We've got an integrator who wants a four-wheel amphibious skid-steer vehicle, about 25 a year. They fit each one out for a customer's site of lagoons, mud banks and short water crossings, fresh and brackish. One person drives it from a seat, or nobody is aboard and it's worked by radio. It must stop if the driver gets up or the radio link drops. It carries 350 kg: 100 kg on the seat and 250 kg of the integrator's kit spread over the deck. People will also lean on its sides.

On land I need 15 km/h on the flat, a 30 degree bank with full load, turning on the spot, and 350 mm clear under the belly. Afloat and fully loaded, the lowest opening should stay at least 120 mm above still water, even with all the kit at the back. It needs a bow winch with 15 kN of pull, and the rope may lead 45 degrees up a bank. The site keeps petrol and 12 V chargers, so use those. Four hours of mixed work on one fill, please.

It travels on a trailer: no more than 2.7 m long, 2.2 m wide and 1.45 m high with anything foldable folded, and no more than one tonne ready to run without payload. Daily checks and a wheel change have to be possible on the bank with hand tools. This is a middle-priced machine, neither bare-bones nor a showpiece. How it's driven, what it's made of and who makes the pieces are up to you.

**Design reasoning**

**What the bank and the water ask**

I take 1,282 kg for the loaded vehicle with full tanks. A 30 degree bank then needs 1,282 × 9.81 × sin 30° = 6.3 kN at the ground, and a friction of 0.58.

Turning on the spot is harder on each wheel, because the tyres scrub sideways. At a friction of 0.8 and with evenly loaded wheels it takes about 970 N m a wheel (0.8 × 3,144 N × 675/965 × 0.55 m). The rear wheels carry more, and I estimate 1,235 N m there. Afloat, the vehicle must displace 1,282 litres.

**Let the tyres do the floating**

The trailer sets the length, so the wheels can be large only if they nearly meet. Tyres of 1,100 × 455 on a 1,350 wheelbase give 2,450 mm overall and leave 250 mm between them. The tub between the wheels is 790 wide. Sunk to 660 above the tyres' lowest point, it displaces only about 440 litres, so the tyres carry the other two thirds. Tyres of 900 mm would lose about 270 litres and put the vehicle some 80 mm deeper.

The same soft tyres replace a suspension, and their 22 paddles drive the vehicle in the water. Springs and swing arms would need moving seals in the hull.

**Oil to the wheels**

Chains from a gearbox are cheaper, but steering by clutch and brake wastes power and can't drive the two sides in opposite directions. Electric wheels would need 40 kWh for four hours at 10 kW, about 270 kg of cells at 150 Wh/kg. I choose a 23 kW petrol V-twin and a tandem pump of 2 × 25 cm³, one section for each side.

- Each wheel has its own 500 cm³ orbital motor. At 85% efficiency, 180 bar gives 1,220 N m and the 250 bar relief setting 1,690 N m. Four motors push with 8.9 kN rated and 12.3 kN peak.
- 37 l/min a motor gives 74 rpm, or 15 km/h.
- The engine's 62 N m supports only about 78 bar at full pump stroke (62 × 62.8/50). On a climb the pump must run at part stroke, and the vehicle slows.
- A flow divider on each side stops a lifted wheel from taking all the oil.

**Carrying a wheel outside a thin wall**

The wheel's middle is about 135 mm outboard of the outer bearing. A rear wheel's weight and scrub together bend the axle there with about 1.85 kN m, or 87 MPa in its 60 mm section. The axle is 42CrMo4, hardened and tempered, in two 32012 taper roller bearings, so the motor's shaft carries torque only.

A 5 mm tub wall can't take that moment. Each aluminium bearing housing therefore bolts to a milled motor plate welded into the wall, and two 5 mm frames tie each axle's plates together across the tub. The plates are faced and bored after welding, because welding pulls them out of line. The tub is too big for an ordinary mill, so this needs a portable line borer.

**A welded tub under a removable body**

At 25 a year, moulds for a plastic hull don't pay. Sheet in 5052 aluminium is laser-cut, folded and welded: mostly 5 mm for the tub and 3 mm for the upper body. Beams are sawn 6063 box section. With 250 kg spread across the deck behind the hatch, each rear outrigger carries about 660 N, or 35 MPa.

The body sits on foam gaskets and is held by 14 M6 screws. Their holes float, because two weldments never match exactly. Each side skirt comes off with seven M6 screws for a wheel change, and a stay from the deck holds its lower edge against people leaning on it.

**Petrol, heat and the driver**

Driver and engine share one tub, with a welded firewall between them. The petrol tank hangs outside the tub between the left wheels, so spills go overboard. Its guard is there for stones: a stalled wheel can press one against the guard's floor with 1,690/0.55 = 3.1 kN, so that floor is 10 mm thick. Its edges stand 24 mm off the paddles, half the gap in the arches above, and stop what would wedge there.

Air enters by the hatch and passes the firewall through the engine's fan and the oil cooler's. It leaves through 69 slots in the stern cover. At 0.55 m³/s, 27 kW of heat warms it by about 41 K.

**Winch and bow**

A bought 12 V winch stands in a recess in the bow. With the rope led 45 degrees up, the fairlead takes 2 × 15 × sin 22.5° = 11.5 kN. The winch mount is therefore folded S355 steel with 8 mm gussets. A 10 mm backing plate and two braces carry the pull into the tub. I estimate 210 MPa in the fairlead. Aluminium yields at 240, which is a thin margin, so the fairlead is polished duplex stainless steel, whose 450 MPa gives a factor of 2.1; on plain steel the rope would rub off the paint, and the rust would then chafe the rope.

**Two stations, one stop circuit**

A key powers either the joystick or the radio receiver, never both. Two stop channels run through both stop buttons, then through the seat switch or the receiver's safety contacts. They hold a safety relay. When it drops, the pumps centre, the spring brakes close and the engine and petrol shut off, whatever the processor does. The winch's contactor hangs on this relay too, so that a stop also stops the rope.

Looms and low-pressure hoses run under the floor and along the walls, and pass the firewall in grommets. The front motors' hoses start at the dividers' ports, which reach through the firewall, and bow outward for slack.

**Building and servicing it**

The tub is welded, bored and painted first. Axle units go on from outside and motors from inside. Then come the tray with oil tank and battery, the winch, the footboard, the electrics, the complete power unit and the seat on its floor. The petrol tank, upper body, counterweight, wheels and skirts follow.

The engine's dipstick and oil filter and the bilge pump are reached through the stern opening. Spark plugs are reached through hand holes behind the rear wheels.

**Check against the brief**

- Size: met as drawn, at 2,450 × 1,970 × 1,297 mm with the antenna folded; the roll bar must fold to below 1,450 mm.
- Mass: to be weighed. The pieces add up to about 858 kg dry and 936 kg ready to run, still under a tonne. The roll bar, the stronger winch, a stiffener behind the counterweight and the tub's anodes come on top, and together they may add no more than the remaining 64 kg; the freeboard allows them only about 47.
- Payload of 350 kg: to be tested.
- 15 km/h on the flat: not shown. On firm ground 78 bar gives about 3.8 kN of thrust before pump losses, but 74 rpm gives 15.3 km/h only on round tyres, and 12 mm less rolling radius uses up that margin. The loaded radius has to be measured; if it is smaller still, the pump must deliver more.
- 30 degree bank: thrust is enough only while all four wheels pull, 8.9 kN against 6.3, or 6.6 with 64 kg more. The slope unloads the upper pair, and the lower pair alone gives 4.4 kN rated and 6.1 peak, so each axle's share has to be worked out. Grip and tipping are to be tested. Protection in a rollover is missed: the driver sits in an open hatch, so a folding roll bar must stand behind the seat on the tub, not on the body with its M6 screws; its strength and its effect on tipping have to be worked out.
- Turning on the spot: to be tested; 1,220 N m rated falls 1% short of the estimate, and 6% short of the 1,300 that 64 kg more would ask; 1,690 peak covers either well.
- Clearance: 390 mm on round tyres, so met while they squash by less than 40 mm; to be tested loaded.
- Freeboard of 120 mm: to be tested. I estimate 145 mm with the kit behind the hatch; 64 kg more would take about 19 mm of that. With a full petrol tank, the 2 degrees of list take another 11 mm at the leftmost slots in the stern cover. Both together would leave 115 mm, which is too little; 47 kg more would leave 120. Kit stacked at the stern's very edge would sink the slots further; how far aft it may stand has to be worked out.
- Winch, 15 kN: missed on every layer, though only just as a short peak on the innermost. The peak of 400 N m gives 14.8 kN at a 27 mm rope radius, but only 8.9 kN on the outer layer at 45 mm; the rated 200 N m gives half of that. With this winch the rope would have to be run out for a hard pull. The winch must be rated at 15 kN × 45 mm = 675 N m, with a limiter at 15 kN for the inner layers; it will be slower or heavier. Its size, its mount and a limiter that senses the rope's pull have to be worked out. A pull led 45 degrees up is to be tested, since the fairlead's 210 MPa is only an estimate.
- Petrol and 12 V: met, with a petrol engine and a 12 V battery, whose poles a charger's clips reach under the footboard's lid, the plus pole once the cover of its fuses is off.
- Brackish water: to be tested. Zinc-plated steel hubs and rivet nuts sit against aluminium. These joints need sealant or an insulating layer, and the tub anodes; neither is in the model yet.
- Four hours: to be tested. 28 litres give about 60 kWh at the crankshaft, so the mean load may be 15 kW.
- Stopping when the driver rises or the radio drops: designed in for the wheels, the engine and the winch; to be tested. To hold on the bank, each brake needs about 870 N m (6.3 kN × 0.55 m / 4), more on the lower wheels; the motors must be ordered with that.
- Daily checks with hand tools: met, but the engine's dipstick is behind a cover with twelve screws, and the spark plugs need both rear wheels off.
- Wheel change on the bank: to be tested. It also needs a jack, and a wheel weighs about 55 kg. The jack, its footing on mud and its place under the tub are still to be designed.
- People leaning on the sides: to be tested. 300 N at a stay's foot gives about 50 MPa in the stay.
- Price: not costed; quotes must show whether it is middle-priced.

The side-mounted petrol tank and its guard alone would make the vehicle list about 6 degrees to the left afloat, by estimate. The tank stays there, out of the hull, but a list brings a capsize nearer. With the tank half full, the two weigh about 34 kg at 0.63 m from the middle, or 22 kg m. A counterweight between the right wheels gives the same 22 kg m with 35 kg, and costs 11 mm of freeboard. It is 469 mm of 150 × 60 steel bar, welded to a 6 mm plate that six M6 screws hold on the tub. It stands 116 mm off the paddles, over twice the gap in the arches, so that stones smaller than that fall past it. A 3 g bump puts about 70 MPa into the wall behind it, by estimate. A bigger stone, which a stalled wheel presses up against it with 3.1 kN, would put about 250 MPa there, and the sheet yields at about 190. The wall therefore needs a stiffener behind the plate, which has to be worked out. An empty or a full tank still lists the vehicle by about 2 degrees; the list is to be tested afloat, after the righting moment has been worked out with the kit on deck and people leaning on one side. Heavy engine work means lifting the upper body off. The deck has no fixing points for the kit, so the integrator must add them over the beams.

The model that follows doesn't show the roll bar, the stronger winch, the stiffener behind the counterweight and the anodes yet. The first three hold up its release: the roll bar protects the driver, the stronger winch is needed for your 15 kN, and the stiffener keeps a stone from bending the tub's wall.

design.py (build123d, millimetres) builds the pieces and their assembly, and ends with product, the parts list, where each made piece names the folder of its shop programs. Its other words: bodies: what moves as one, the first standing still; joins: how the copies of a body hold; joints: a tree, each at 0 in the pose drawn; holds_by: the pair that keeps a setting, or hand, or load; rolls: how it runs on the floor; cables: drawn only; order: each copy with the way it comes from, and how far; show: about six seconds of the product at work; along: threaded on before the wire is fixed; carries: the load of its use; yearly: how many are made in a year; spec: the ratings, loads, sizes and flows of such a product; drives: what moves each axis; tools: tool points with their payload. Part 1 of 5:

FILE: design.py
"""Four-wheel amphibious skid-steer vehicle with hydrostatic drive. The bow points to -y."""

from functools import cache
from math import acos, asin, cos, degrees, radians, sin, sqrt, tan

from build123d import *


def polar(diameter, count, start=0):
    return [(diameter / 2 * cos(radians(start + 360 * k / count)), diameter / 2 * sin(radians(start + 360 * k / count))) for k in range(count)]


def both_sides(point):
    return [(-point[0], point[1]), point]


def corners(width, length, x=0, y=0):
    return [(x + i * width / 2, y + j * length / 2) for i in (-1, 1) for j in (-1, 1)]


BOW, STERN, RIGHT, LEFT = -1, 1, -1, 1  # as the driver sees them
ENDS, SIDES = (BOW, STERN), (RIGHT, LEFT)

SKIN, SKIN_R = 3, 5  # upper body, and its inner bend radius
PLATE, PLATE_R = 5, 8  # tub
SEAM = 0.1  # root gap where a square-cut edge meets a slanted sheet
EDGE_BREAK = 0.3  # on cut edges that a hand meets; edges that are welded stay square

# Running gear
TRACK, WHEELBASE, TYRE_R = 1380, 1350, 550
AXLE_Y, AXLE_Z = WHEELBASE / 2, TYRE_R
WHEELS = [(RIGHT, BOW, 0), (LEFT, BOW, 5), (RIGHT, STERN, 5), (LEFT, STERN, 0)]  # side, end, angle as it stands
PADDLES, PADDLE_CLOCK, PADDLE_TIP, PADDLE_ROOT, PADDLE_LENGTH, PADDLE_BLEND, PADDLE_BOW = 22, 2, 53, 68, 412, 12, 10
CROWN_R, CROWN_HALF, CROWN_DROP, SHOULDER_R, TYRE_HALF = 514, 191, 24, 478, 227
TYRE_WALL, PADDLE_WALL = 6, 13  # the paddles are hollow toward the air
BEAD_R, BEAD_STRETCH, BEAD_FREE, BEAD_T, BEAD_SEAT = 171, 3.5, 18, 14, 210  # the bead is stretched on to BEAD_R and squeezed to BEAD_T; its outer face lies BEAD_SEAT from the mid-plane
BARREL_D, BARREL_WALL, LOCK_BORE, DISC_D = 273, 6, 256, 289  # the tubes butt on disc and flanges, so nothing fits their raw diameters
RING_D, RING_BORE, RING_T, RING_LIP, LOCK_T = 384, 269, 12, 4, 30  # RING_LIP: the round edge that the sidewall flexes over
RING_GAP, RING_PROUD = 2, 2  # the ring lies sunk in the sidewall
BEAD_SCREWS, BEAD_PCD, BEAD_HOLE, BEAD_TAP = 16, 318, 13.5, 21
COVER_T, COVER_STEPS = 3, [(156, 12), (104, 5)]
STUDS, STUD_PCD, HUB_PILOT, DISC_T = 5, 140, 90, 12  # wheel face 5 x M14 on 140
VALVE_AT = polar(308, 2 * BEAD_SCREWS)[9]  # between two screws
VALVE_THREAD, VALVE_TAP, VALVE_ROOM = 10, 12, 18  # M10 x 1

# Upper body
HALF_WIDTH, NOSE, BELT = 985, 1192, 854  # BELT: the lower edge of the bow and stern faces
RAKE, CREASE_X, SWEEP = 20, 485, {BOW: 19.5, STERN: 25}  # the stern face mirrors the bow's but for its sweep
DECK_Z, DECK_SLOPE, DECK_FRONT = 1240, 1.06, -877
BROW_Z, BROW_Y, BROW_SLOPE = 1273, -1000, 21.5
WING_R, BLEND_R, BLEND_EDGE, BLEND_X = 600, 150, 0.2, 500  # a cove blends each wing into its cheek, from BLEND_X outward
SKIRT_Z, SKIRT_Y = 768, 960
SUNK_TOP, SUNK_ARC, SUNK_LAP = 1182, [(405, 1160), (170, 1026), (30, 790)], 15
HATCH_X, HATCH_REAR, HATCH_LENGTH, HATCH_TOP, HATCH_SLOPE = 362, 85, 1075, 1297, 2
RIM_W, RIM_H, RIM_R = 50, 70, 5
STRIP_W, STRIP_H, STRIP_LENGTH = 15, 6, 960
GIRDER, GIRDER_LENGTH = 50, 2060
FOAM_T, FOAM_GAP, GASKET_W, CROSS_GASKET_W = 6, 4, 40, 30  # closed-cell foam, free and squeezed
BODY_SCREW_X, BODY_SCREW_Y = 425, [-960 + 320 * k for k in range(7)]
BODY_HOLE, BODY_FLOAT, BODY_WASHER = 13, 3.5, (6.4, 25, 2)  # the body's screws float each way, for the two weldments' pull
SPACER_BORE, SPACER_D = 6.6, 22  # a spacer bears on its rivet nut's head, so the preload doesn't draw the nut
BEAM, BEAM_R, BEAM_Y, SILL_Y = 40, 4, 660, 1010  # SILL_Y: the seal across each end
EDGE_X, EDGE_DROP, SKIRT_DROP = 938, 33, 5  # the deck's edge is folded down and in behind the skirt
SKIRT_SCREW_Y, CLEAT_W, CLEAT_HOLE = (200, 590), 30, 24
TAB, TAB_HOLE, WING_TAB_Z, STAY_FOOT = (70, 36), 18, 900, 830
HANGER, HANGER_X = (40, 72), (530, 900)
POD_IN, POD_KNEE, POD_OUT, POD_LOW, POD_TIP, POD_TOP = 500, 676, 894, 1085, 1135, 1195
POD_FRONT, POD_BACK, POD_R = -1041, -1000, 3
BEZEL_T, BEZEL_DEPTH, BEZEL_RIM = 38, 30, 6
BEZEL_PANEL, BEZEL_PANEL_AT, BEZEL_PANEL_DEPTH = (85, 60), (570, 1142), 4
LAMP_AT, LAMP_HOLE, MARKER_AT, MARKER_HOLE = (660, 1141), 50.5, (858, 1164), 12.5
MARKER_D, MARKER_RING = 20, (27, 7)

# Tub
TUB_X, BELLY_Z = 395, 390
TUB_IN = TUB_X - PLATE
CHINE_Y, KNUCKLE = 921, (1100, 603)
RECESS_X, RECESS_Y, RECESS_TOP, LIP_H, LIP_Y, LIP_R = 369, 1060, 1190, 30, 1197, 10
BODY_PLAY = 8  # from the outside of a face to the tub's edges behind it
FLANGE_X = 450
AXLE_HOLE = 212
RAIL_X, RAIL_W, RAIL_H, RAIL_WALL, RAIL_R, RAIL_LENGTH, CROSS_Y = 330, 60, 50, 4, 6, 1800, 400  # ladder frame
RAIL_TOP = BELLY_Z + PLATE + RAIL_H
LIMBER = (20, 15)  # notches that let the bilge water run aft
MOTOR_PLATE, MOTOR_PLATE_T = (280, 260), 15
FRAME_Y, FRAME_TOP, FRAME_CHORD, FRAME_WINDOWS = 115, 655, 45, [(-235, 130), (0, 250), (235, 130)]  # windows: x, width
BEARER_W, BEARER_H, BEARER_Y, BEARER_TOP = 100, 40, (420, 870), 660
LEDGE, LEDGE_WALL, LEDGE_TOP = 40, 4, 690
LUG_Y, LUG_T, TOW_X = 1020, 10, 375
BRACKET_X, BRACKET_W, BRACKET_TOP, BRACKET_Y, BRACKET_SLOPE, BRACKET_FACE = 320, 140, 1155, (-760, -600), 65, 190
SWITCH_HOLE, SWITCH_DOWN = 22.5, 150  # 22 mm panel switches; they face the driver, a palm's length under the hatch rim
LOOM_GLAND, ANTENNA_GLAND = (-900, 1125), (830, 1160)
DRAIN_X, DRAIN_UP, OIL_DRAIN_UP = 200, 38, 170  # the engine's oil drains higher up the stern slope
BILGE_AT = (130, 868)  # at the foot of the stern slope, an arm's length under the service opening
HAND_HOLE, HAND_HOLE_AT, HAND_COVER, HAND_PCD = 170, (472, 979), 226, 200  # behind each rear wheel, for sparking plug and valve cover
SERVICE_HOLE, SERVICE_AT, SERVICE_LAP = (570, 260), (50, 1030), 25
SERVICE_SCREWS = [(SERVICE_AT[0] + 149 * i, SERVICE_AT[1] + 143 * j) for i in range(-2, 3) for j in (-1, 0, 1) if j or abs(i) == 2]
RUBBER_T, RUBBER_GAP = 2, 1.7  # the cover's gasket, free and squeezed
SLOT, SLOT_PITCH, SLOT_COLUMNS, SLOT_Z = (11.5, 74), 15, 37, (1041, 1120)  # the engine bay's air outlet
STERN_STOP, OUTLET_AT = (-325, 935), (-282, 1020)
ANTENNA_AT, WHIP, WHIP_OFF = (-560, 1215), 400, 20  # folded, it lies under the deck's edge on the stern's right cheek
BLOWER_AT, BLOWER_MOUTH, BLOWER_SCREWS, BLOWER_INLET = (-318, 1110), 60, [(0, -55), (0, 55)], (-20, -70, 100)

# Winch
WINCH_Y, WINCH_Z = -1131, 925
WINCH_FEET = [(x, y) for x in (-62, 62) for y in (-1157, -1085)]  # 72 x 124
MOUNT_W, MOUNT_T, MOUNT_FRONT, MOUNT_REAR, MOUNT_TOP = 150, 5, -1204, -1068, 904
MOUNT_NOTCH = (96, 873)  # width and floor: the rope touches only the fairlead
GUSSET_T, GUSSET_TOP = 8, [(-1198, MOUNT_TOP), (-1138, 874), (MOUNT_REAR - 6, 868)]  # it runs on under the winch, past the bolts
ROPE, DRUM_D, DRUM_TURNS, TIE_BAR = 6, 96, 13, (41, 46)
FAIRLEAD, FAIRLEAD_T, FAIRLEAD_Z, FAIRLEAD_SLOT, FAIRLEAD_SCREWS = (147, 58), 18, 885, (80, 18), 118
FAIRLEAD_MOUTH, FAIRLEAD_EDGE, FAIRLEAD_HOLE, FAIRLEAD_SINK = 4, 2, 9, 18.2
BACKING, BACKING_T, BRACE_X = (300, 112), 10, 120
WINCH_GLANDS = [(-126, 912), (-92, 912)]

# Axle units: z is the distance from the vehicle's middle plane. All
MOTOR_FACE, HOUSING_FACE = TUB_IN - MOTOR_PLATE_T, TUB_X + 1
MOTOR_PILOT, MOTOR_BOLTS, HOUSING_BOLTS = 125, polar(160, 4, 45), polar(168, 4)  # motor flange ISO 3019-2 125 B4, for M12
MOTOR_SHAFT, SPLINE_ROOT, SPLINES, SPLINE_PLAY = 38.1, 34, 17, 0.06  # ANSI B92.1, 17 teeth, 12/24; straight flanks
PLATE_BOSS, PLATE_HOLE, LEAD_IN = AXLE_HOLE - 0.4, 13.5, 1
MOTOR_END, MOTOR_PORT_Z, MOTOR_PORT_Y, BRAKE_PORT_Z, BRAKE_LINK = 146, 265, 22, 181, -34
MOTOR_PORT_END, CASE_PORT_Z, CASE_PORT_END = 100, 222, 70
ELBOW_DROP, ELBOW_REACH, HOSE_NUT, HOSE_END, FERRULE = 35, 75, 12, 50, (26, 45)
HOUSING_FLANGE, HOUSING_FLANGE_T, HOUSING_D, HOUSING_BORE, HOUSING_END, SPIGOT = 204, 36, 126, 87, 580, 6
ORING_D, ORING_CORD, GROOVE_W, GROOVE_DEPTH = 193, 3, 4, 2.3  # mean diameter; it lies outside both bolt circles
BEARING_BORE, BEARING_D, BEARING_W, CUP_W = 60, 95, 23, 17.5  # taper roller 32012 X
PILOT_PLAY, CUP_PRESS, CONE_PRESS = 0.1, 0.09, 0.04
BEARING_IN, BEARING_OUT = 433, 543  # the shoulders that the cups stand on
SEAL_BORE, SEAL_W, SEAL_Z = 70, 10, 569
GREASE_ANGLE = 22.5  # amidships, between two screws
GREASE_PORTS = [(10, 12, HOUSING_FLANGE / 2, 408), (6, 9, HOUSING_D / 2, 565)]  # nipple and relief valve, pitch 1: thread, its depth, radius, z
AXLE_START, AXLE_END, LOCK_NUT_W, RELIEF = 392, 683, 11, 4.15
SOCKET_D, SOCKET_DEPTH, CHIP_ROOM = 33.8, 68, (41, 8)  # the bore before it is broached
HUB_START, HUB_FACE, HUB_D, HUB_FLANGE, HUB_FLANGE_T, TAPER = 586, 646, 100, 180, 16, 0.1
HUB_END = HUB_FACE + DISC_T
HUB_KEY, KEY_Z, KEY_FLOOR, KEYWAY_TOP = (16, 10, 50), 618, 22.5, 32.8  # DIN 6885 A
AXLE_THREAD, HUB_WASHER, STUD_DEPTH, COVER_STUD = 36, (37, 72, 5), 22, 240

TRAY_X, TRAY_Y, TRAY_TONGUE = 345, (-460, 215), (370, -553)  # the tongue under the battery: width, end
TRAY_TOP = RAIL_TOP + PLATE
TRAY_SCREW_Y, RIVET_HOLE, RIVET_HEAD = (-330, -75, 180), 9, 11
TRAY_SCREWS = [(side * RAIL_X, y) for side in SIDES for y in TRAY_SCREW_Y]
BATTERY, BATTERY_Y, POLE_X, POLE_Y = (278, 175, 190), -430, 105, -375  # case L3, under the footboard
STRAP_W, STRAP_FOOT, STRAP_TIP, PAD_LENGTH = 40, 22, 12, 150
BATTERY_SCREWS = both_sides((BATTERY[0] / 2 + STRAP_FOOT, BATTERY_Y))
TANK, TANK_LOW, TANK_TOP, TANK_FOOT = 380, 460, 650, 36  # 25 litres
TANK_SCREWS = corners(TANK + 40, 280)
SUCTION_X, FILTER_X, FILLER_X, TANK_PORT_Y = -155, 45, -55, 138  # in the open well behind the seat
CASE_HOSE, CASE_LANE_Z, TEE_Z, TEE_ARM = 11, 672, 580, 28  # the motors' drains run over the axle frames, to a tee in each side of the tank
BLOCK_SCREWS, EARS, FOOT_T = 90, 100, 6

FLOOR_X, FLOOR_FRONT, FLOOR_SPLIT, FLOOR_REAR, FLOOR_LIP = 384, -990, -300, 90, 40
FLOOR_TOP = LEDGE_TOP + PLATE
LEDGE_Y, LEDGE_LENGTH, LEDGE_SCREW_X, LEDGE_SCREW_Y = -450, 1100, 366, [-500 + 200 * k for k in range(6)]  # from the ledge's middle
BATTERY_HATCH, BATTERY_HATCH_Y, BATTERY_LID = (370, 205), -435, (430, 232)
BATTERY_LID_SCREWS = both_sides((201, BATTERY_HATCH_Y))
SEAT_Y, SEAT_SOCKET = -125, (-195, 50, 27)
SEAT_SCREWS = [(side * 238, SEAT_Y + 100 * k) for side in SIDES for k in (-1, 0, 1)]
STICK_X, STICK_Y = RIGHT * 295, -222
STICK_SCREWS = [(STICK_X, STICK_Y + end * EARS / 2) for end in ENDS]
CLIP_PITCH, LOOM_X, LOOM_Z, LANE_X, LANE_Z, LEAD = 30, 380, 930, -290, 674, 13  # looms run along the walls, the winch's leads under the floor

# Firewall: points on it are (x, z). Electrics and air cleaner face the cockpit, cooler and dividers the engine. All, but for the air cleaner
FIREWALL_Y = 225
FAN_HOLE, FAN_SEAL, FAN_SEAL_T, FAN_SEAL_GAP = 220, 256, 12, 9  # foam, free and squeezed
AIR_CLEANER, AIR_CLEANER_AT, AIR_NECK, AIR_HOLE = (110, 85), (-76, 1152), (-76, 1125), 50.5
COOLER, COOLER_AT, COOLER_WINDOW, COOLER_SCREWS, COOLER_PORTS = 260, (254, 1042), 226, 242, (-104, 95)
DIVIDER, DIVIDER_Z, DIVIDER_PITCH, DIVIDER_HOLE = (64, 140, 60), 560, 34, 30
DIVIDER_STUB, DIVIDER_NECK, DIVIDER_FOOT = 16, 25, corners(BLOCK_SCREWS, 100)
DIVIDER_PORTS = [(0, AXLE_Z - DIVIDER_Z + k * MOTOR_PORT_Y) for k in (-1, 1)]
DIVIDER_SCREWS = [(side * MOTOR_PORT_Z + x, DIVIDER_Z + z) for side in SIDES for x, z in DIVIDER_FOOT]
SUCTION, RETURN, GROMMET_WALL = (27, (SUCTION_X, 790)), (19, (150, 690)), 4.5  # hose, and where it passes
CASE_GROMMETS = both_sides((CASE_PORT_Z, CASE_LANE_Z))
ENTRIES, ENTRY_D, ENTRY_PITCH = [(-355, 600), (355, 600), (355, 668), (-210, 900), (-190, 1135)], 46, 18
BOX_AT, FUSES_AT, ISOLATOR_AT, CONTACTOR_AT, RELAY_AT, RECEIVER_AT = (255, 820), (-310, 1095), (-310, 925), (-300, 790), (-175, 1045), (20, 1045)
BOX, BOX_WALL, BOX_EAR, BOX_FLOOR, BOARD_Z = (218, 118, 40), 13, 20, 6, 12
BOX_SCREWS = [(side * (BOX[0] + BOX_EAR) / 2, 0) for side in SIDES]
LID_SCREWS = [(k * (BOX[0] / 2 - 4), end * (BOX[1] / 2 - 4)) for k in (-1, 0, 1) for end in ENDS]
LID_CORD, LID_GROOVE, LID_INSET = 2, (2.5, 1.5), 9.5  # the O-ring lies inside the screws
BOX_HOLE, LID_TAP, BOARD_TAP = 6.6, 10, 6
SOCKET_X, SOCKET_Z, SOCKET_THREAD = [-75 + 30 * k for k in range(6)], 26, 16
POWER_PLUGS, PUMP_PLUG = (1, 6), 8  # J1 and J6 carry 10 A, and J8 has eight poles
BOARD, BOARD_T, BOARD_R, BOARD_HOLE, BOARD_SCREWS, PLUG_Y = (190, 90), 1.6, 5, 3.2, corners(180, 80), 34
PANEL_SCREWS = [(BOX_AT[0] + x, BOX_AT[1]) for x, _ in BOX_SCREWS] + [(x + k * EARS / 2, z) for x, z in (FUSES_AT, ISOLATOR_AT, CONTACTOR_AT, RELAY_AT, RECEIVER_AT) for k in (-1, 1)]

# Power unit: the engine's fan draws from the cockpit through the firewall, and the air leaves by the stern. All
ENGINE_LENGTH, CRANK_HEIGHT = 320, 133  # from the fan shroud to the take-off face
ENGINE_Y = FIREWALL_Y + PLATE + FAN_SEAL_GAP + ENGINE_LENGTH
MOUNT_D, MOUNT_H, MOUNT_X, BED_T, BED_W, BED_Y = 50, 30, 185, 10, 430, (340, 900)
BED_TOP = BEARER_TOP + MOUNT_H + BED_T
CRANK_Z = BED_TOP + CRANK_HEIGHT
ENGINE_FEET, ENGINE_FOOT_T = corners(270, 160, 0, -120), 15
ENGINE_PILOT, ENGINE_BOLTS, CRANK_D, CRANK_END, CRANK_KEY = 146, polar(165.1, 4, 45), 28.6, 52, (6.35, 3)
PUMP_PILOT, PUMP_BOLTS, PUMP_FLANGE_T = 82.55, polar(106.4, 2, 90), 14  # SAE A, two bolts
PUMP_SHAFT, PUMP_ROOT, PUMP_SPLINES, PUMP_SHAFT_OUT = 22.2, 19, 13, 41  # SAE J744 22-4: 13 teeth, 16/32, 41 out of the flange
COUPLING_D, COUPLING_HUB, COUPLING_GAP, COUPLING_NECK = 80, 45, 24, (70, 27)  # size 38: 114 long
COUPLING_Z, SET_SCREW_Z = (8, 8 + 2 * COUPLING_HUB + COUPLING_GAP), 23
BELL_LENGTH, BELL_FLANGE, BELL_FLANGE_T, BELL_D, BELL_BORE, BELL_END_T = 130, 190, 14, 136, 112, 32
BELL_VENT, BELL_VENTS, BELL_VENT_Z = 10, polar(BELL_D, 4), (35, 55, 75)
PUMP_SECTIONS, PUMP_END, PUMP_PORT, PUMP_INLET = (108, 203), 285, 78, (-60, 20, 267)
PUMP_DRAIN, PUMP_SENSOR = (35, -85, 142), (80, 0, 108)  # the case drains from its top, so it stays full
EXHAUST_X, EXHAUST_Y, EXHAUST_Z, SILENCER_Y, SILENCER_Z = 80, -30, 215, 130, 290
TAIL_X, TAIL_D, TAIL_HOLE, TAIL_JOINT, TAIL_END = 140, 38, 58, (195, 230), 1215
EXHAUST_SCREWS = [(side * EXHAUST_X + k * 28, EXHAUST_Y) for side in SIDES for k in (-1, 1)]
SHIELD_Z, SHIELD_X = SILENCER_Z + 65, (-120, 120)
OIL_PORTS = [(102, -68), (88, -98)]  # the engine's, for its filter on the rear bearer
SUMP_PORT, SPARK_PLUG = (0, 10, -119), (190, -115, 133)
BLOCK_X = 290  # brake valve and engine oil filter, in reach of the service opening
BLOCK_HOLES = [side * BLOCK_X + k * BLOCK_SCREWS / 2 for side in SIDES for k in (-1, 1)]

# Petrol tank, 28 litres, in a guarded well outside the tub between the left wheels: what spills or leaks goes overboard. All
FUEL_X, FUEL_LOW, FUEL_TOP, FUEL_FLOOR, FUEL_HALF = (TUB_X + PLATE, 800), 845, 1045, 120, 265  # FUEL_FLOOR, FUEL_HALF: half its length below and above
FUEL_SCREWS = [(y, FUEL_TOP + 25) for y in (-190, -60, 60, 190)] + both_sides((60, FUEL_LOW - 18))
FUEL_PORTS, FILLER_AT, FILLER_D, FILLER_SLOPE = [(470, 95), (470, -95)], (750, 100), 50, 15
FILLER_WINDOW, FILLER_WINDOW_Z = (140, 110), 1120
FUEL_GLAND, VALVE_GLAND = (385, 1120), (420, 1120)
CARB_HOSE, CARB_LEAD = (20, -145, 182), (38, -145, 182)  # petrol and the valve's lead end on the carburettor's front face, away from the exhaust
GUARD_X, GUARD_T, GUARD_END, GUARD_NOTCH = 900, 6, 89, 80  # arches in line with the wings: their angles at the crest, and short of the body's screw
SCRAPER_Y, SCRAPER_T, SCRAPER_TOP = 145, 10, 780  # the well's floor; its edges stand 24 off the paddles, half the gap in the arches
GUARD_WALL_X, GUARD_WALL_TOP, GUARD_DRAIN = 870, [(240, FUEL_TOP), (460, 1175)], (170, 65)
WEIGHT, WEIGHT_Z = (150, 60, 469), 870  # between the right wheels: 22 kg m, as much as the guard and the half-full tank
WEIGHT_PLATE, WEIGHT_PLATE_Z = (200, 226, 6), 907
WEIGHT_SCREWS = [(y, 1000) for y in (-80, -27, 27, 80)] + both_sides((45, 815))  # clear of the looms inside the wall

UP = (Align.CENTER, Align.CENTER, Align.MIN)
DOWN = (Align.CENTER, Align.CENTER, Align.MAX)
CLINCH_HOLE = 8.7  # M6 self-clinching nut


def deck_z(y):
    return DECK_Z + y * tan(radians(DECK_SLOPE))


def flange_z(y):
    """The top of the tub's flange, which runs parallel to the deck."""
    return deck_z(y) - SKIN - GIRDER - FOAM_GAP


def face_y(end, x, z):
    """The outside of the bow or stern face."""
    return end * (NOSE - (z - BELT) * tan(radians(RAKE)) - max(abs(x) - CREASE_X, 0) * tan(radians(SWEEP[end])))


def face_point(end, x, top, slope=0):
    """Where the face, at x, meets a plane that is `top` high at y = 0 and rises toward the stern by `slope`."""
    rise = tan(radians(slope))
    z = (top + face_y(end, x, 0) * rise) / (1 + end * tan(radians(RAKE)) * rise)
    return (x, face_y(end, x, z), z)


def frame(origin, z_dir, x_dir=None):
    return Plane(origin, x_dir=x_dir, z_dir=z_dir).location


def panel(points, toward):
    """A flat face of a sheet; the metal lies on the side `toward`."""
    face = Face(Wire.make_polygon(points))
    return face if face.normal_at().dot(Vector(toward)) > 0 else -face


def flanges(panels, t, r):
    """Adds a folded sheet to the part in hand: each panel t thick, and a bend of inner radius r from each to the next."""
    panels, reach = list(panels), 5000
    for k in range(len(panels) - 1):
        normals = [f.normal_at() for f in panels[k : k + 2]]
        line = Plane(panels[k]).intersect(Plane(panels[k + 1]))
        root, along = line.position, line.direction
        aways = [n.cross(along) * (1 if n.cross(along).dot(f.center() - root) > 0 else -1) for f, n in zip(panels[k:], normals)]
        angle, outer = normals[0].get_angle(normals[1]), normals[0].dot(aways[1]) > 0
        radius = r + t if outer else r
        setback, spans = radius * tan(radians(angle / 2)), []
        for j, away in enumerate(aways):
            zone = Solid.make_box(2 * reach, 2 * reach, reach, Plane(root + away * setback - along * reach - along.cross(away) * reach, x_dir=along, z_dir=-away))
            cut = panels[k + j].cut(zone).faces()[0]
            panels[k + j] = cut if cut.normal_at().dot(normals[j]) > 0 else -cut
            ends = [(v.center() - root).dot(along) for v in cut.vertices() if abs((v.center() - root).dot(away) - setback) < 1e-3]
            spans.append((min(ends), max(ends)))
        a, b = (root + aways[0] * setback + along * s for s in (max(s[0] for s in spans), min(s[1] for s in spans)))
        centre = a + normals[0] * (radius if outer else -radius)
        revolve(Face(Wire.make_polygon([a, b, b + normals[0] * t, a + normals[0] * t])), Axis(centre, normals[0].cross(normals[1])), angle)
    for face in panels:
        extrude(face, t, dir=face.normal_at())


def strip_panels(points, x0, x1, hand=1):
    """The panels of a strip from x0 to x1 whose side view is the line through points (y, z); the metal lies to its left, or right if hand is -1."""
    return [panel([(x0, *a), (x1, *a), (x1, *b), (x0, *b)], Vector(0, a[1] - b[1], b[0] - a[0]) * hand) for a, b in zip(points, points[1:])]


def turned(points):
    """Adds the solid that the outline (radius, z) sweeps about Z."""
    revolve(Face(Wire.make_polygon([(r, 0, z) for r, z in points])), Axis.Z)


def holes(plane, points, diameter, depth):
    """Cuts holes that start on the plane and run against its normal."""
    for point in points:
        extrude(Face(Wire.make_circle(diameter / 2, plane.shift_origin(plane.from_local_coords(point)))), depth, dir=-plane.z_dir, mode=Mode.SUBTRACT)


def rod(start, direction, diameter, length, mode=Mode.ADD):
    extrude(Face(Wire.make_circle(diameter / 2, Plane(start, z_dir=direction))), length, dir=direction, mode=mode)


def box_section(width, height, wall, radius):
    with BuildSketch() as section:
        RectangleRounded(width, height, radius)
        RectangleRounded(width - 2 * wall, height - 2 * wall, radius - wall, mode=Mode.SUBTRACT)
    return section.sketch


def channel_section(width, height, wall):
    """A channel with its back on the x axis and its legs hanging down."""
    with BuildSketch() as section:
        Rectangle(width, height, align=(Align.CENTER, Align.MAX))
        with Locations((0, -wall)):
            Rectangle(width - 2 * wall, height, align=(Align.CENTER, Align.MAX), mode=Mode.SUBTRACT)
    return section.sketch


def across(y):
    """The plane at y, seen from the bow: points on it are (x, z)."""
    return Plane.XZ.offset(-y)


def cove(end, x, off=0):
    """Where the blend's arc leaves the cheek, its middle, and where it meets the wing, at x and `off` them; then the corner that it fills. Points are (y, z)."""
    reach = (abs(face_y(end, x, AXLE_Z)) - AXLE_Y) * cos(radians(RAKE)) + off
    foot, root = (RAKE + degrees(acos((reach + r) / (WING_R + off + r))) for r in (BLEND_R, 0))
    step = lambda p, r, a: (p[0] + end * r * cos(radians(a)), p[1] + r * sin(radians(a)))
    axle = (end * AXLE_Y, AXLE_Z)
    centre = step(axle, WING_R + off + BLEND_R, foot)
    return [step(centre, -BLEND_R, a) for a in (RAKE, (RAKE + foot) / 2, foot)], [step(axle, WING_R + off, a) for a in (foot, (foot + root) / 2, root)]


DECK = Plane((0, 0, DECK_Z), x_dir=(1, 0, 0), z_dir=(0, -sin(radians(DECK_SLOPE)), cos(radians(DECK_SLOPE))))
FLANGE = Plane((0, 0, flange_z(0)), x_dir=DECK.x_dir, z_dir=DECK.z_dir)
HATCH = Pos(0, HATCH_REAR, HATCH_TOP) * Rot(HATCH_SLOPE, 0, 0)
ANTENNA = Plane((ANTENNA_AT[0], face_y(STERN, *ANTENNA_AT), ANTENNA_AT[1]), x_dir=(-1, -tan(radians(SWEEP[STERN])), 0), z_dir=(-tan(radians(SWEEP[STERN])), 1, tan(radians(RAKE))))


# ---------------------------------------------------------------- upper body


def make_deck_half(side, edge_break=EDGE_BREAK):
    """Half the deck, its edge folded to a channel; the halves are butt-welded behind the hatch, since one sheet is not wide enough"""
    x, notch = HALF_WIDTH - SKIN, HATCH_X + SEAM
    rear = [face_point(STERN, at, DECK_Z - SKIN, DECK_SLOPE)[:2] for at in (x, CREASE_X, 0)]
    plan = [(x, DECK_FRONT), *rear, (0, HATCH_REAR + 2.05), (notch, HATCH_REAR + 2.05), (notch, DECK_FRONT)]
    deck = panel([(side * px, py, deck_z(py)) for px, py in plan], (0, 0, -1))
    fore, aft = DECK_FRONT + 1, rear[0][1] - 5
    on_edge = lambda *points: [DECK.from_local_coords((side * px, py, -drop)) for px, py, drop in points]
    edge = panel(on_edge((x, fore, 0), (x, aft, 0), (x, aft, EDGE_DROP), (x, fore, EDGE_DROP)), (-side, 0, 0))
    lip = panel(on_edge(*[(px, py, EDGE_DROP) for px, py in ((x, fore), (x, aft), (EDGE_X, aft), (EDGE_X, fore))]), (0, 0, 1))
    with BuildPart() as half:
        flanges([deck, edge, lip], SKIN, SKIN_R)
        if edge_break:
            chamfer(half.edges().filter_by(DECK.location.y_axis).filter_by_position(Axis.X, side * EDGE_X - 1, side * EDGE_X + 1), edge_break)
        holes(DECK.offset(SKIN - EDGE_DROP), [(side * (px - CLEAT_HOLE), py) for px, py in EDGE_CLEATS], CLINCH_HOLE, SKIN)
    return half.part


WING_START = degrees(acos((NOSE - AXLE_Y) / WING_R))
SKIRT_IN, SUNK_IN = HALF_WIDTH - SKIN, HALF_WIDTH - 2 * SKIN - PLATE  # the inner faces of the skirt and of its sunk panel
EDGE_CLEATS = [(x, end * y) for x, y in zip((SUNK_IN, SKIRT_IN), SKIRT_SCREW_Y) for end in ENDS]
WING_TAB_Y = AXLE_Y + sqrt((WING_R - SKIN) ** 2 - (WING_TAB_Z + PLATE - AXLE_Z) ** 2) - TAB[1] / 2


def make_skirt(edge_break=EDGE_BREAK):
    """Seven screws hold it, from below and behind it, so that it comes off for a wheel change; x and y are the vehicle's y and z."""
    with BuildPart() as skirt:
        with BuildSketch():
            with BuildLine():
                tops = [face_point(end, SKIRT_IN, DECK_Z - SKIRT_DROP, DECK_SLOPE)[1:] for end in ENDS]
                for end, top in zip(ENDS, tops):
                    blend, _ = cove(end, SKIRT_IN)
                    arc = [(end * (AXLE_Y + WING_R * cos(radians(a))), AXLE_Z + WING_R * sin(radians(a))) for a in (WING_START + 10, WING_START)]
                    Line(top, blend[0])
                    ThreePointArc(*blend)
                    ThreePointArc(blend[2], *arc)
                    Line(arc[1], (end * SKIRT_Y, SKIRT_Z))
                Line(*tops)
                Line(*both_sides((SKIRT_Y, SKIRT_Z)))
            make_face()
        extrude(amount=SKIN, dir=(0, 0, 1))
        extrude(sunk_outline(), SKIN, dir=(0, 0, 1), mode=Mode.SUBTRACT)
        if edge_break:
            chamfer(skirt.faces().filter_by(Plane.XY).edges(), edge_break)
    return skirt.part


def sunk_outline(grow=0):
    """The V between the wheel arches."""
    with BuildSketch() as outline:
        with BuildLine():
            ThreePointArc(*SUNK_ARC)
            Polyline(SUNK_ARC[0], (SUNK_ARC[0][0], SUNK_TOP), (0, SUNK_TOP), (0, SUNK_ARC[2][1]), SUNK_ARC[2])
        make_face()
        mirror(about=Plane.YZ)
        if grow:
            offset(amount=grow)
    return outline.sketch


def make_sunk_frame():
    with BuildPart() as ring:
        extrude(sunk_outline(SUNK_LAP), PLATE, dir=(0, 0, 1))
        extrude(sunk_outline(), PLATE, dir=(0, 0, 1), mode=Mode.SUBTRACT)
    return ring.part


def make_sunk_panel():
    with BuildPart() as plate:
        extrude(sunk_outline(SUNK_LAP / 2), SKIN, dir=(0, 0, 1))
    return plate.part


def make_filler_panel():
    """The left sunk panel, with a window for the petrol filler"""
    with BuildPart() as plate:
        add(make_sunk_panel())
        with BuildSketch():
            with Locations((FILLER_AT[1], FILLER_WINDOW_Z)):
                RectangleRounded(*FILLER_WINDOW, 30)
        extrude(amount=SKIN, mode=Mode.SUBTRACT)
    return plate.part


def make_skirt_stay():
    top, heel = deck_z(-SKIN / 2) - SKIN, SUNK_IN - CLEAT_HOLE + TAB_HOLE - TAB[0]
    with BuildPart() as stay:
        with BuildSketch():
            Polygon((FLANGE_X, top - 45), (GUARD_WALL_X - 10, top - 170), (heel - 10, top - 200), (heel, STAY_FOOT), (EDGE_X, STAY_FOOT), (EDGE_X, top), (FLANGE_X, top), align=None)
        extrude(amount=SKIN / 2, both=True)
    return stay.part


def make_angle(length, hole_x, hole_y, diameter):
    """An angle with one leg on z = 0 and the other on x = 0."""
    with BuildPart() as angle:
        with BuildSketch(Plane.XZ):
            Polygon((0, 0), (LEDGE, 0), (LEDGE, LEDGE_WALL), (LEDGE_WALL, LEDGE_WALL), (LEDGE_WALL, LEDGE), (0, LEDGE), align=None)
        extrude(amount=length / 2, both=True)
        holes(Plane.XY.offset(LEDGE_WALL), [(hole_x, y) for y in hole_y], diameter, LEDGE_WALL)
    return angle.part


def make_skirt_cleat():
    """Screwed to the body first, then welded to the skirt, so that the holes match"""
    return make_angle(CLEAT_W, CLEAT_HOLE, [0], 7)


def make_skirt_tab():
    """Carries a clinch nut on a wing's end or a stay's foot"""
    with BuildPart() as tab:
        with Locations((-TAB_HOLE, 0)):
            Box(*TAB, PLATE, align=(Align.MIN, Align.CENTER, Align.MAX))
        holes(Plane.XY, [(0, 0)], CLINCH_HOLE, PLATE)
    return tab.part


def make_wing_hanger():
    """Hangs a wing's crest from its outrigger"""
    with BuildPart() as hanger:
        Box(HANGER[0], SKIN, HANGER[1], align=UP)
    return hanger.part


def make_face_plate(end, edge_break=EDGE_BREAK):
    """The bow or stern face: a middle panel round the recess, and two swept cheeks that land on the wings."""
    out = HALF_WIDTH - SKIN - SEAM
    on_face = lambda x, z: Vector(x, face_y(end, x, z), z)
    if end == BOW:
        flat, drop = BROW_Z - SKIN - SEAM, SKIN / cos(radians(BROW_SLOPE)) + 2 * SEAM
        slope = BROW_Z - drop + BROW_Y * tan(radians(BROW_SLOPE))
        kink = CREASE_X + (BROW_Y - 2 - face_y(end, 0, flat)) / tan(radians(SWEEP[end]))
        top = [on_face(CREASE_X, flat), on_face(kink, flat), Vector(face_point(end, out, slope, -BROW_SLOPE))]
    else:
        top = [Vector(face_point(end, x, DECK_Z - SKIN - SEAM, DECK_SLOPE)) for x in (CREASE_X, out - SKIN_R)]
        top += [on_face(out, top[-1].Z - SKIN_R)]
    half = [on_face(RECESS_X, RECESS_TOP), on_face(RECESS_X, BELT), on_face(CREASE_X, BELT), top[0]]
    middle = panel(half + [Vector(-p.X, p.Y, p.Z) for p in half[::-1]], (0, -end, 0))
    cheek = panel([on_face(CREASE_X, BELT), *top, on_face(out, BELT)], (0, -end, 0))
    inward = cheek.normal_at()
    cheek = cheek.cut(Solid.make_cylinder(WING_R + SEAM, 2 * HALF_WIDTH, Plane(Vector(0, end * AXLE_Y, AXLE_Z) - inward * SKIN, z_dir=(1, 0, 0)))).faces()[0]
    if end == BOW:
        window = [(POD_IN - SEAM, POD_LOW - SEAM), (POD_KNEE, POD_LOW - SEAM), (POD_OUT + 1.1, POD_TIP), (POD_OUT + 1.1, POD_TOP + 1.1), (POD_IN - SEAM, POD_TOP + 1.1)]
        cheek = cheek.cut(Face(Wire.make_polygon([on_face(*p) for p in window]))).faces()[0]
    cheeks = [c if c.normal_at().Y * end < 0 else -c for c in (cheek.mirror(Plane.YZ), cheek)]
    with BuildPart() as plate:
        flanges([cheeks[0], middle, cheeks[1]], SKIN, SKIN_R)
        if edge_break:
            cut = plate.edges().filter_by(lambda e: e.length > 3 * SKIN)
            recess = cut.filter_by_position(Axis.X, -RECESS_X - 1, RECESS_X + 1).filter_by_position(Axis.Z, BELT, RECESS_TOP + 1)
            belt = cut.filter_by(Axis.X).filter_by_position(Axis.Z, BELT - SKIN, BELT + 1)
            chamfer(recess + belt + cut.filter_by(lambda e: abs(e.center().X) > out - SKIN), edge_break)
        if end == STERN:
            holes(ANTENNA, [(0, 0)], SWITCH_HOLE, SKIN)
    return plate.part


def make_wing():
    """Rolled about the axle; it runs on behind the cheek as a mudguard."""
    width = HALF_WIDTH - SKIN - CREASE_X
    with BuildPart() as wing:
        with BuildSketch(Plane.XY.rotated((-WING_START, 0, 0))):
            with Locations((0, -WING_R + SKIN / 2)):
                Rectangle(width, SKIN)
        revolve(axis=Axis((0, 0, 0), (-1, 0, 0)), revolution_arc=90 - WING_START)
        chamfer(wing.faces().filter_by(GeomType.CYLINDER).edges(), EDGE_BREAK)
    return wing.part


def make_wing_blend(side, end):
    """The cove between wing and cheek: fairing compound over the weld, sanded before the body is painted."""
    sections, count = [], 16
    for k in range(count + 1):
        x = BLEND_X + (SKIRT_IN - SEAM - BLEND_X) * (k / count) ** 1.5
        (face, _), (under, bed) = ([[Vector(side * x, *p) for p in line] for line in cove(end, x, off)] for off in (SEAM + BLEND_EDGE, SEAM))
        sides = [Edge.make_line(*ends) for ends in ((face[2], bed[0]), (bed[2], under[0]), (under[0], face[0]))]
        sections.append(Face(Wire([Edge.make_three_point_arc(*face), sides[0], Edge.make_three_point_arc(*bed), *sides[1:]])))
    with BuildPart() as blend:
        loft(sections)
    return blend.part


def make_brow():
    """The spray ridge across the bow: a flat top and a slope down to the deck, notched for the hatch."""
    slope_z = lambda y: BROW_Z - (y - BROW_Y) * tan(radians(BROW_SLOPE))
    kink = CREASE_X + (BROW_Y - face_y(BOW, 0, BROW_Z)) / tan(radians(SWEEP[BOW]))
    corner = face_point(BOW, HALF_WIDTH - SKIN - SEAM, slope_z(0), -BROW_SLOPE)
    foot, notch = DECK_FRONT + 0.2, BROW_Y + 25.8
    both = lambda half: half + [(-x, y, z) for x, y, z in half[::-1]]
    top = panel(both([face_point(BOW, CREASE_X, BROW_Z), (kink, BROW_Y, BROW_Z)]), (0, 0, -1))
    plan = [(kink, BROW_Y), corner[:2], (corner[0], foot), (HATCH_X + SEAM, foot), (HATCH_X + SEAM, notch)]
    with BuildPart() as brow:
        flanges([top, panel(both([(x, y, slope_z(y)) for x, y in plan]), (0, 0, -1))], SKIN, SKIN_R)
    return brow.part


def make_hatch_rim(length):
    """Box section, mitred at both ends; the long side faces +y."""
    with BuildPart() as rim:
        extrude(Plane.YZ * box_section(RIM_W, RIM_H, SKIN, RIM_R), length / 2, both=True)
        for end in ENDS:
            split(bisect_by=Plane((end * length / 2, RIM_W / 2, 0), z_dir=(-end, 1, 0)))
    return rim.part


def make_rim_strip():
    with BuildPart() as strip:
        Box(STRIP_W, STRIP_LENGTH, STRIP_H, align=UP)
    return strip.part


def make_girder():
    """Box section under the deck; it carries the body's rivet nuts and lies on the gasket"""
    with BuildPart() as girder:
        extrude(Plane.XZ * box_section(GIRDER, GIRDER, SKIN, BEAM_R), GIRDER_LENGTH / 2, both=True)
        with Locations(*[Pos(0, y, -GIRDER / 2) * Rot(180, 0, 0) for y in BODY_SCREW_Y]):
            CounterSinkHole(RIVET_HOLE / 2, RIVET_HEAD / 2, 2 * SKIN, 90)
    return girder.part


def make_beam(size, length):
    with BuildPart() as beam:
        extrude(Plane.YZ * box_section(size, size, SKIN, BEAM_R), length / 2, both=True)
    return beam.part


def make_deck_beam():
    """Between the girders: over the firewall, the engine and the stern panel"""
    return make_beam(GIRDER, 2 * (FLANGE_X - GIRDER))


def make_outrigger():
    """Carries the deck from the girder out over a wheel"""
    return make_beam(BEAM, EDGE_X - FLANGE_X)


def make_brow_plate():
    """Closes the room under the brow from the front, and its foot lies on the bow's gasket"""
    front, inner = -GIRDER_LENGTH / 2 - SKIN, FLANGE_X - GIRDER
    top = FLANGE.to_local_coords(Vector(0, front, BROW_Z - SKIN)).Z - SEAM
    half = [(inner, FOAM_GAP), (inner, FOAM_GAP + 15), (FLANGE_X, FOAM_GAP + 15), (FLANGE_X, top)]
    web = panel([(x, front, z) for x, z in half + [(-x, z) for x, z in half[::-1]]], (0, 1, 0))
    with BuildPart() as plate:
        flanges([web, *strip_panels([(front, FOAM_GAP), (CROSS_GASKET_W / 2 + 5 - SILL_Y, FOAM_GAP)], -inner, inner)], SKIN, SKIN_R)
    return plate.part


def make_brow_gusset():
    """Closes the room between a girder and the brow"""
    rise, under = tan(radians(BROW_SLOPE)), BROW_Z - SKIN - SEAM
    knee = BROW_Y - 1
    toe = (under + knee * rise - DECK_Z + SKIN) / (rise + tan(radians(DECK_SLOPE)))
    heel, crown = (FLANGE.from_local_coords((0, -GIRDER_LENGTH / 2, z)) for z in (FOAM_GAP + GIRDER, 2 * GIRDER))
    with BuildPart() as gusset:
        with BuildSketch(Plane.YZ):
            Polygon((heel.Y, heel.Z), (toe - 5, deck_z(toe - 5) - SKIN), (toe - 5, under - (toe - 5 - knee) * rise), (knee, under), (crown.Y, under), align=None)
        extrude(amount=SKIN / 2, both=True)
    return gusset.part


def make_body_gasket():
    """The body's screws clamp through spacers that lie in its holes"""
    with BuildPart() as gasket:
        Box(GASKET_W, GIRDER_LENGTH, FOAM_T, align=UP)
        holes(Plane.XY.offset(FOAM_T), [(0, y) for y in BODY_SCREW_Y], SPACER_D + 2 * BODY_FLOAT, FOAM_T)
    return gasket.part


def make_cross_gasket():
    """Across the bow, the firewall and the stern, in the plane of the long gaskets"""
    with BuildPart() as gasket:
        Box(2 * BODY_SCREW_X - GASKET_W, CROSS_GASKET_W, FOAM_T, align=UP)
    return gasket.part


def pod_wall(side, a, b, toward):
    """One wall of a lamp pod between two corners (x, z): flush with the cheek where it is sunk, square where it stands out."""
    cheek = lambda p: face_y(BOW, *p)
    front, back = [(*p, min(POD_FRONT, cheek(p))) for p in (a, b)], [(*p, max(POD_BACK, cheek(p) + 12)) for p in (a, b)]
    for edge, level, limit in ((front, POD_FRONT, POD_FRONT), (back, POD_BACK, POD_BACK - 12)):
        f = (limit - cheek(a)) / (cheek(b) - cheek(a))
        if 0.05 < f < 0.95:
            edge.insert(1, (a[0] + f * (b[0] - a[0]), a[1] + f * (b[1] - a[1]), level))
    return panel([(side * x, y, z) for x, z, y in front + back[::-1]], (side * toward[0], 0, toward[1]))


def make_lamp_hood(side):
    with BuildPart() as hood:
        flanges([pod_wall(side, (POD_IN, POD_TOP), (POD_OUT, POD_TOP), (0, -1)), pod_wall(side, (POD_OUT, POD_TOP), (POD_OUT, POD_TIP + 0.1), (-1, 0))], SKIN, POD_R)
    return hood.part


def make_lamp_tray(side):
    short = SKIN + SEAM
    tip = (POD_OUT - short, POD_TIP - short * (POD_TIP - POD_LOW) / (POD_OUT - POD_KNEE))
    line = [(POD_IN, POD_TOP - SKIN), (POD_IN, POD_LOW), (POD_KNEE, POD_LOW), tip]
    with BuildPart() as tray:
        flanges([pod_wall(side, a, b, toward) for a, b, toward in zip(line, line[1:], [(1, 0), (0, 1), (0, 1)])], SKIN, POD_R)
    return tray.part


def bezel_outlines(side):
    """The bezel's edge, its recess, and the sunk panel in the recess."""
    pod, outlines = [(POD_IN, POD_LOW), (POD_KNEE, POD_LOW), (POD_OUT, POD_TIP), (POD_OUT, POD_TOP), (POD_IN, POD_TOP)], []
    for inset, radius in ((SKIN + SEAM, POD_R + 1), (SKIN + BEZEL_RIM, 5.5)):
        with BuildSketch() as outline:
            Polygon(*[(side * x, z) for x, z in pod][::side], align=None)
            offset(amount=-inset, kind=Kind.INTERSECTION)
            fillet(outline.vertices(), radius)
        outlines.append(outline.sketch)
    with BuildSketch() as sunk:
        with Locations((side * BEZEL_PANEL_AT[0], BEZEL_PANEL_AT[1])):
            RectangleRounded(*BEZEL_PANEL, 8)
    return [*outlines, sunk.sketch]


def make_lamp_bezel(side):
    """Its face is z = 0; x and y are the vehicle's x and z."""
    edge, recess, sunk = bezel_outlines(side)
    with BuildPart() as bezel:
        extrude(edge, BEZEL_T, dir=(0, 0, -1))
        extrude(recess, BEZEL_DEPTH, dir=(0, 0, -1), mode=Mode.SUBTRACT)
        extrude(sunk, BEZEL_DEPTH + BEZEL_PANEL_DEPTH, dir=(0, 0, -1), mode=Mode.SUBTRACT)
        for (x, z), diameter in ((LAMP_AT, LAMP_HOLE), (MARKER_AT, MARKER_HOLE)):
            holes(Plane.XY, [(side * x, z)], diameter, BEZEL_T)
    return bezel.part

def make_headlamp():
    with BuildPart() as lamp:
        turned([(0, -34), (22, -34), (22, -22), (25, -22), (25, 0), (32, 0), (32, 6), (31, 7), (28.5, 7), (28.5, 4), (0, 4)])
    return lamp.part


def make_lamp_lens():
    with BuildPart() as lens:
        Cylinder(28, 5, align=UP)
        fillet(lens.edges().sort_by(Axis.Z)[-1], 4)
    return lens.part


def make_marker():
    with BuildPart() as marker:
        turned([(0, -22), (6, -22), (6, 0), (MARKER_D / 2, 0), (MARKER_D / 2, 13), (0, 13)])
        fillet(marker.edges().sort_by(Axis.Z)[-1], 6)
    return marker.part


def make_marker_ring():
    with BuildPart() as ring:
        Cylinder(MARKER_RING[0] / 2, MARKER_RING[1], align=UP)
        fillet(ring.edges().sort_by(Axis.Z)[-1], 1.5)
        Hole(MARKER_D / 2)
    return ring.part


# ---------------------------------------------------------------- tub

KEEL_LINE = [(NOSE - 3.5, BELT - PLATE - 1.8), KNUCKLE, (CHINE_Y, BELLY_Z)]  # outside of the bottom, from one end down to the belly
RUN = Vector(0, KNUCKLE[0] - CHINE_Y, KNUCKLE[1] - BELLY_Z).normalized()
DRAIN = Plane(Vector(0, CHINE_Y, BELLY_Z) + RUN * DRAIN_UP, x_dir=(1, 0, 0), z_dir=(0, RUN.Z, -RUN.Y))
BOSS_D, BOSS_SPIGOT, BOSS_H, PORT = 40, 32, 12, 22  # ports M22 x 1.5
OIL_DRAIN_AT = tuple(DRAIN.to_local_coords(DRAIN.origin + RUN * OIL_DRAIN_UP))[:2]
HAND_SCREWS = [(HAND_HOLE_AT[0] + y, HAND_HOLE_AT[1] + z) for y, z in polar(HAND_PCD, 6)]


def make_tub_bottom():
    with BuildPart() as bottom:
        flanges(strip_panels([(-y, z) for y, z in KEEL_LINE] + KEEL_LINE[::-1], -TUB_IN, TUB_IN), PLATE, PLATE_R)
        holes(DRAIN, [*both_sides((DRAIN_X, 0)), OIL_DRAIN_AT], BOSS_SPIGOT + 0.3, PLATE)
    return bottom.part


def make_tub_side(side, edge_break=EDGE_BREAK):
    x, reach = side * TUB_X, RECESS_Y - PLATE
    profile = lambda end: [(end * reach, flange_z(end * reach) - PLATE), *[(face_y(end, 0, z) - end * BODY_PLAY, z) for z in (1120, BELT)], *[(end * y, z) for y, z in KEEL_LINE]]
    wall = panel([(x, y, z) for y, z in profile(BOW) + profile(STERN)[::-1]], (-side, 0, 0))
    wall = wall.fillet_2d(PLATE + PLATE_R, [v for v in wall.vertices() if v.Z < KNUCKLE[1] + 1])
    flange = panel([(side * px, y, flange_z(y) - PLATE) for px, y in ((TUB_X, -reach), (FLANGE_X, -reach), (FLANGE_X, reach), (TUB_X, reach))], (0, 0, 1))
    with BuildPart() as plate:
        flanges([wall if wall.normal_at().X * side < 0 else -wall, flange], PLATE, PLATE_R)
        holes(FLANGE.offset(1), [(side * BODY_SCREW_X, y) for y in BODY_SCREW_Y], BODY_HOLE, PLATE + 2)
        outside = Plane.YZ.offset(max(x, side * TUB_IN))
        holes(outside, [(end * AXLE_Y, AXLE_Z) for end in ENDS], AXLE_HOLE, PLATE)
        holes(outside, [LOOM_GLAND, *[ANTENNA_GLAND] * (side == RIGHT)], 12, PLATE)
        holes(outside, [HAND_HOLE_AT], HAND_HOLE, PLATE)
        holes(outside, HAND_SCREWS, CLINCH_HOLE, PLATE)
        if side == LEFT:
            for points, diameter in (([VALVE_GLAND], 12), ([FUEL_GLAND], 16), (FUEL_SCREWS, CLINCH_HOLE)):
                holes(outside, points, diameter, PLATE)
        else:
            holes(outside, WEIGHT_SCREWS, CLINCH_HOLE, PLATE)
        if edge_break:
            cut = plate.edges().filter_by(lambda e: e.length > 20 * PLATE)
            rim = cut.filter_by_position(Axis.X, side * FLANGE_X - 1, side * FLANGE_X + 1)
            rakes = cut.filter_by(lambda e: abs(e.center().Y) > reach and e.center().Z > BELT)
            hand_hole = cut.filter_by(GeomType.CIRCLE).filter_by(lambda e: abs(2 * e.radius - HAND_HOLE) < 1)
            chamfer(rim + rakes + hand_hole, edge_break)
    return plate.part


def make_side_cover(thickness=SKIN, bore=0):
    """Shuts a hand hole; with a bore, its gasket"""
    with BuildPart() as cover:
        Cylinder(HAND_COVER / 2, thickness, align=UP)
        if bore:
            Hole(bore / 2)
        holes(Plane.XY.offset(thickness), polar(HAND_PCD, 6), 7, thickness)
    return cover.part


def make_side_gasket():
    return make_side_cover(RUBBER_T, HAND_HOLE)


def make_end_panel(end, edge_break=EDGE_BREAK):
    """The recess's back wall, its shelf and the lip. The stern's has a flange for the gasket, the service opening, and holes for stop button and outlets"""
    lip_x, wall_y, sill = RECESS_X - 2, end * RECESS_Y, SILL_Y - CROSS_GASKET_W / 2
    top = [(wall_y, RECESS_TOP + 2)] if end == BOW else [(y, flange_z(y)) for y in (sill, wall_y)]
    (lip,) = strip_panels([(end * LIP_Y, BELT), (end * LIP_Y, BELT - LIP_H)], -lip_x, lip_x, -end)
    with BuildPart() as plate:
        flanges([*strip_panels([*top, (wall_y, BELT), (end * LIP_Y, BELT)], -TUB_IN, TUB_IN, -end), lip], PLATE, PLATE_R)
        fillet(plate.edges().filter_by(Axis.Y).group_by(Axis.Z)[0], LIP_R)
        if edge_break:
            chamfer(plate.edges().filter_by(Axis.X).group_by(Axis.Z)[0], edge_break)
        if end == BOW:
            holes(Plane.XY.offset(BELT), WINCH_FEET, 9, PLATE)
            holes(across(wall_y), WINCH_GLANDS, 20, PLATE)
        else:
            extrude(across(wall_y) * service_outline(), PLATE, mode=Mode.SUBTRACT)
            blower = [(BLOWER_AT[0] + x, BLOWER_AT[1] + z) for x, z in BLOWER_SCREWS]
            for points, diameter in ((SERVICE_SCREWS, CLINCH_HOLE), (blower, 7), ([BLOWER_AT], BLOWER_MOUTH + 1), ([STERN_STOP, OUTLET_AT], SWITCH_HOLE)):
                holes(across(wall_y - PLATE), points, diameter, PLATE)
    return plate.part


def service_outline(lap=0):
    with BuildSketch() as outline:
        with Locations(SERVICE_AT):
            RectangleRounded(SERVICE_HOLE[0] + 2 * lap, SERVICE_HOLE[1] + 2 * lap, 10 if lap else 20)
    return outline.sketch


def make_bow_sill():
    """A shelf inside the bow panel for the gasket; water that gets behind the bow face runs off its ends"""
    with BuildPart() as sill:
        Box(2 * TUB_IN, RECESS_Y - PLATE - SILL_Y + CROSS_GASKET_W / 2 + 5, PLATE, align=(Align.CENTER, Align.MIN, Align.MAX))
    return sill.part


def make_recess_cheek():
    """Its corner lies in the bend between wall and shelf, and its edge behind the face."""
    depth, height = NOSE - RECESS_Y - BODY_PLAY, RECESS_TOP - BELT - 5
    with BuildPart() as cheek:
        with BuildSketch() as outline:
            Polygon((0, 0), (depth, 0), (depth - height * tan(radians(RAKE)), height), (0, height), align=None)
            fillet(outline.vertices().sort_by_distance((0, 0, 0))[0], PLATE_R)
        extrude(amount=PLATE / 2, both=True)
    return cheek.part


# ---------------------------------------------------------------- wheels: z is the axle, 0 the tyre's mid-plane


def carcass(inset):
    """The tyre's outside, or with an inset its inside, from bead to bead."""
    seat = BEAD_SEAT - (BEAD_FREE if inset else 0)
    heel = (RING_D / 2 + RING_GAP, seat)
    flank = [(heel[0] + inset, seat + RING_T - RING_PROUD), (300, TYRE_HALF - inset), (SHOULDER_R - 22 - inset / 3, TYRE_HALF - 5 - inset)]
    shoulder = [flank[2], (SHOULDER_R - 0.7 * inset, TYRE_HALF - 14 - 0.7 * inset), (CROWN_R - CROWN_DROP - inset, CROWN_HALF - inset / 3)]
    with BuildSketch() as section:
        with BuildLine():
            Polyline((BEAD_R - BEAD_STRETCH, 0), (BEAD_R - BEAD_STRETCH, seat), heel, flank[0])
            ThreePointArc(*flank)
            ThreePointArc(*shoulder)
            mirror(about=Plane.XZ)
            ThreePointArc(shoulder[2], (CROWN_R - inset, 0), (shoulder[2][0], -shoulder[2][1]))
        make_face()
    return Plane.XZ * section.sketch
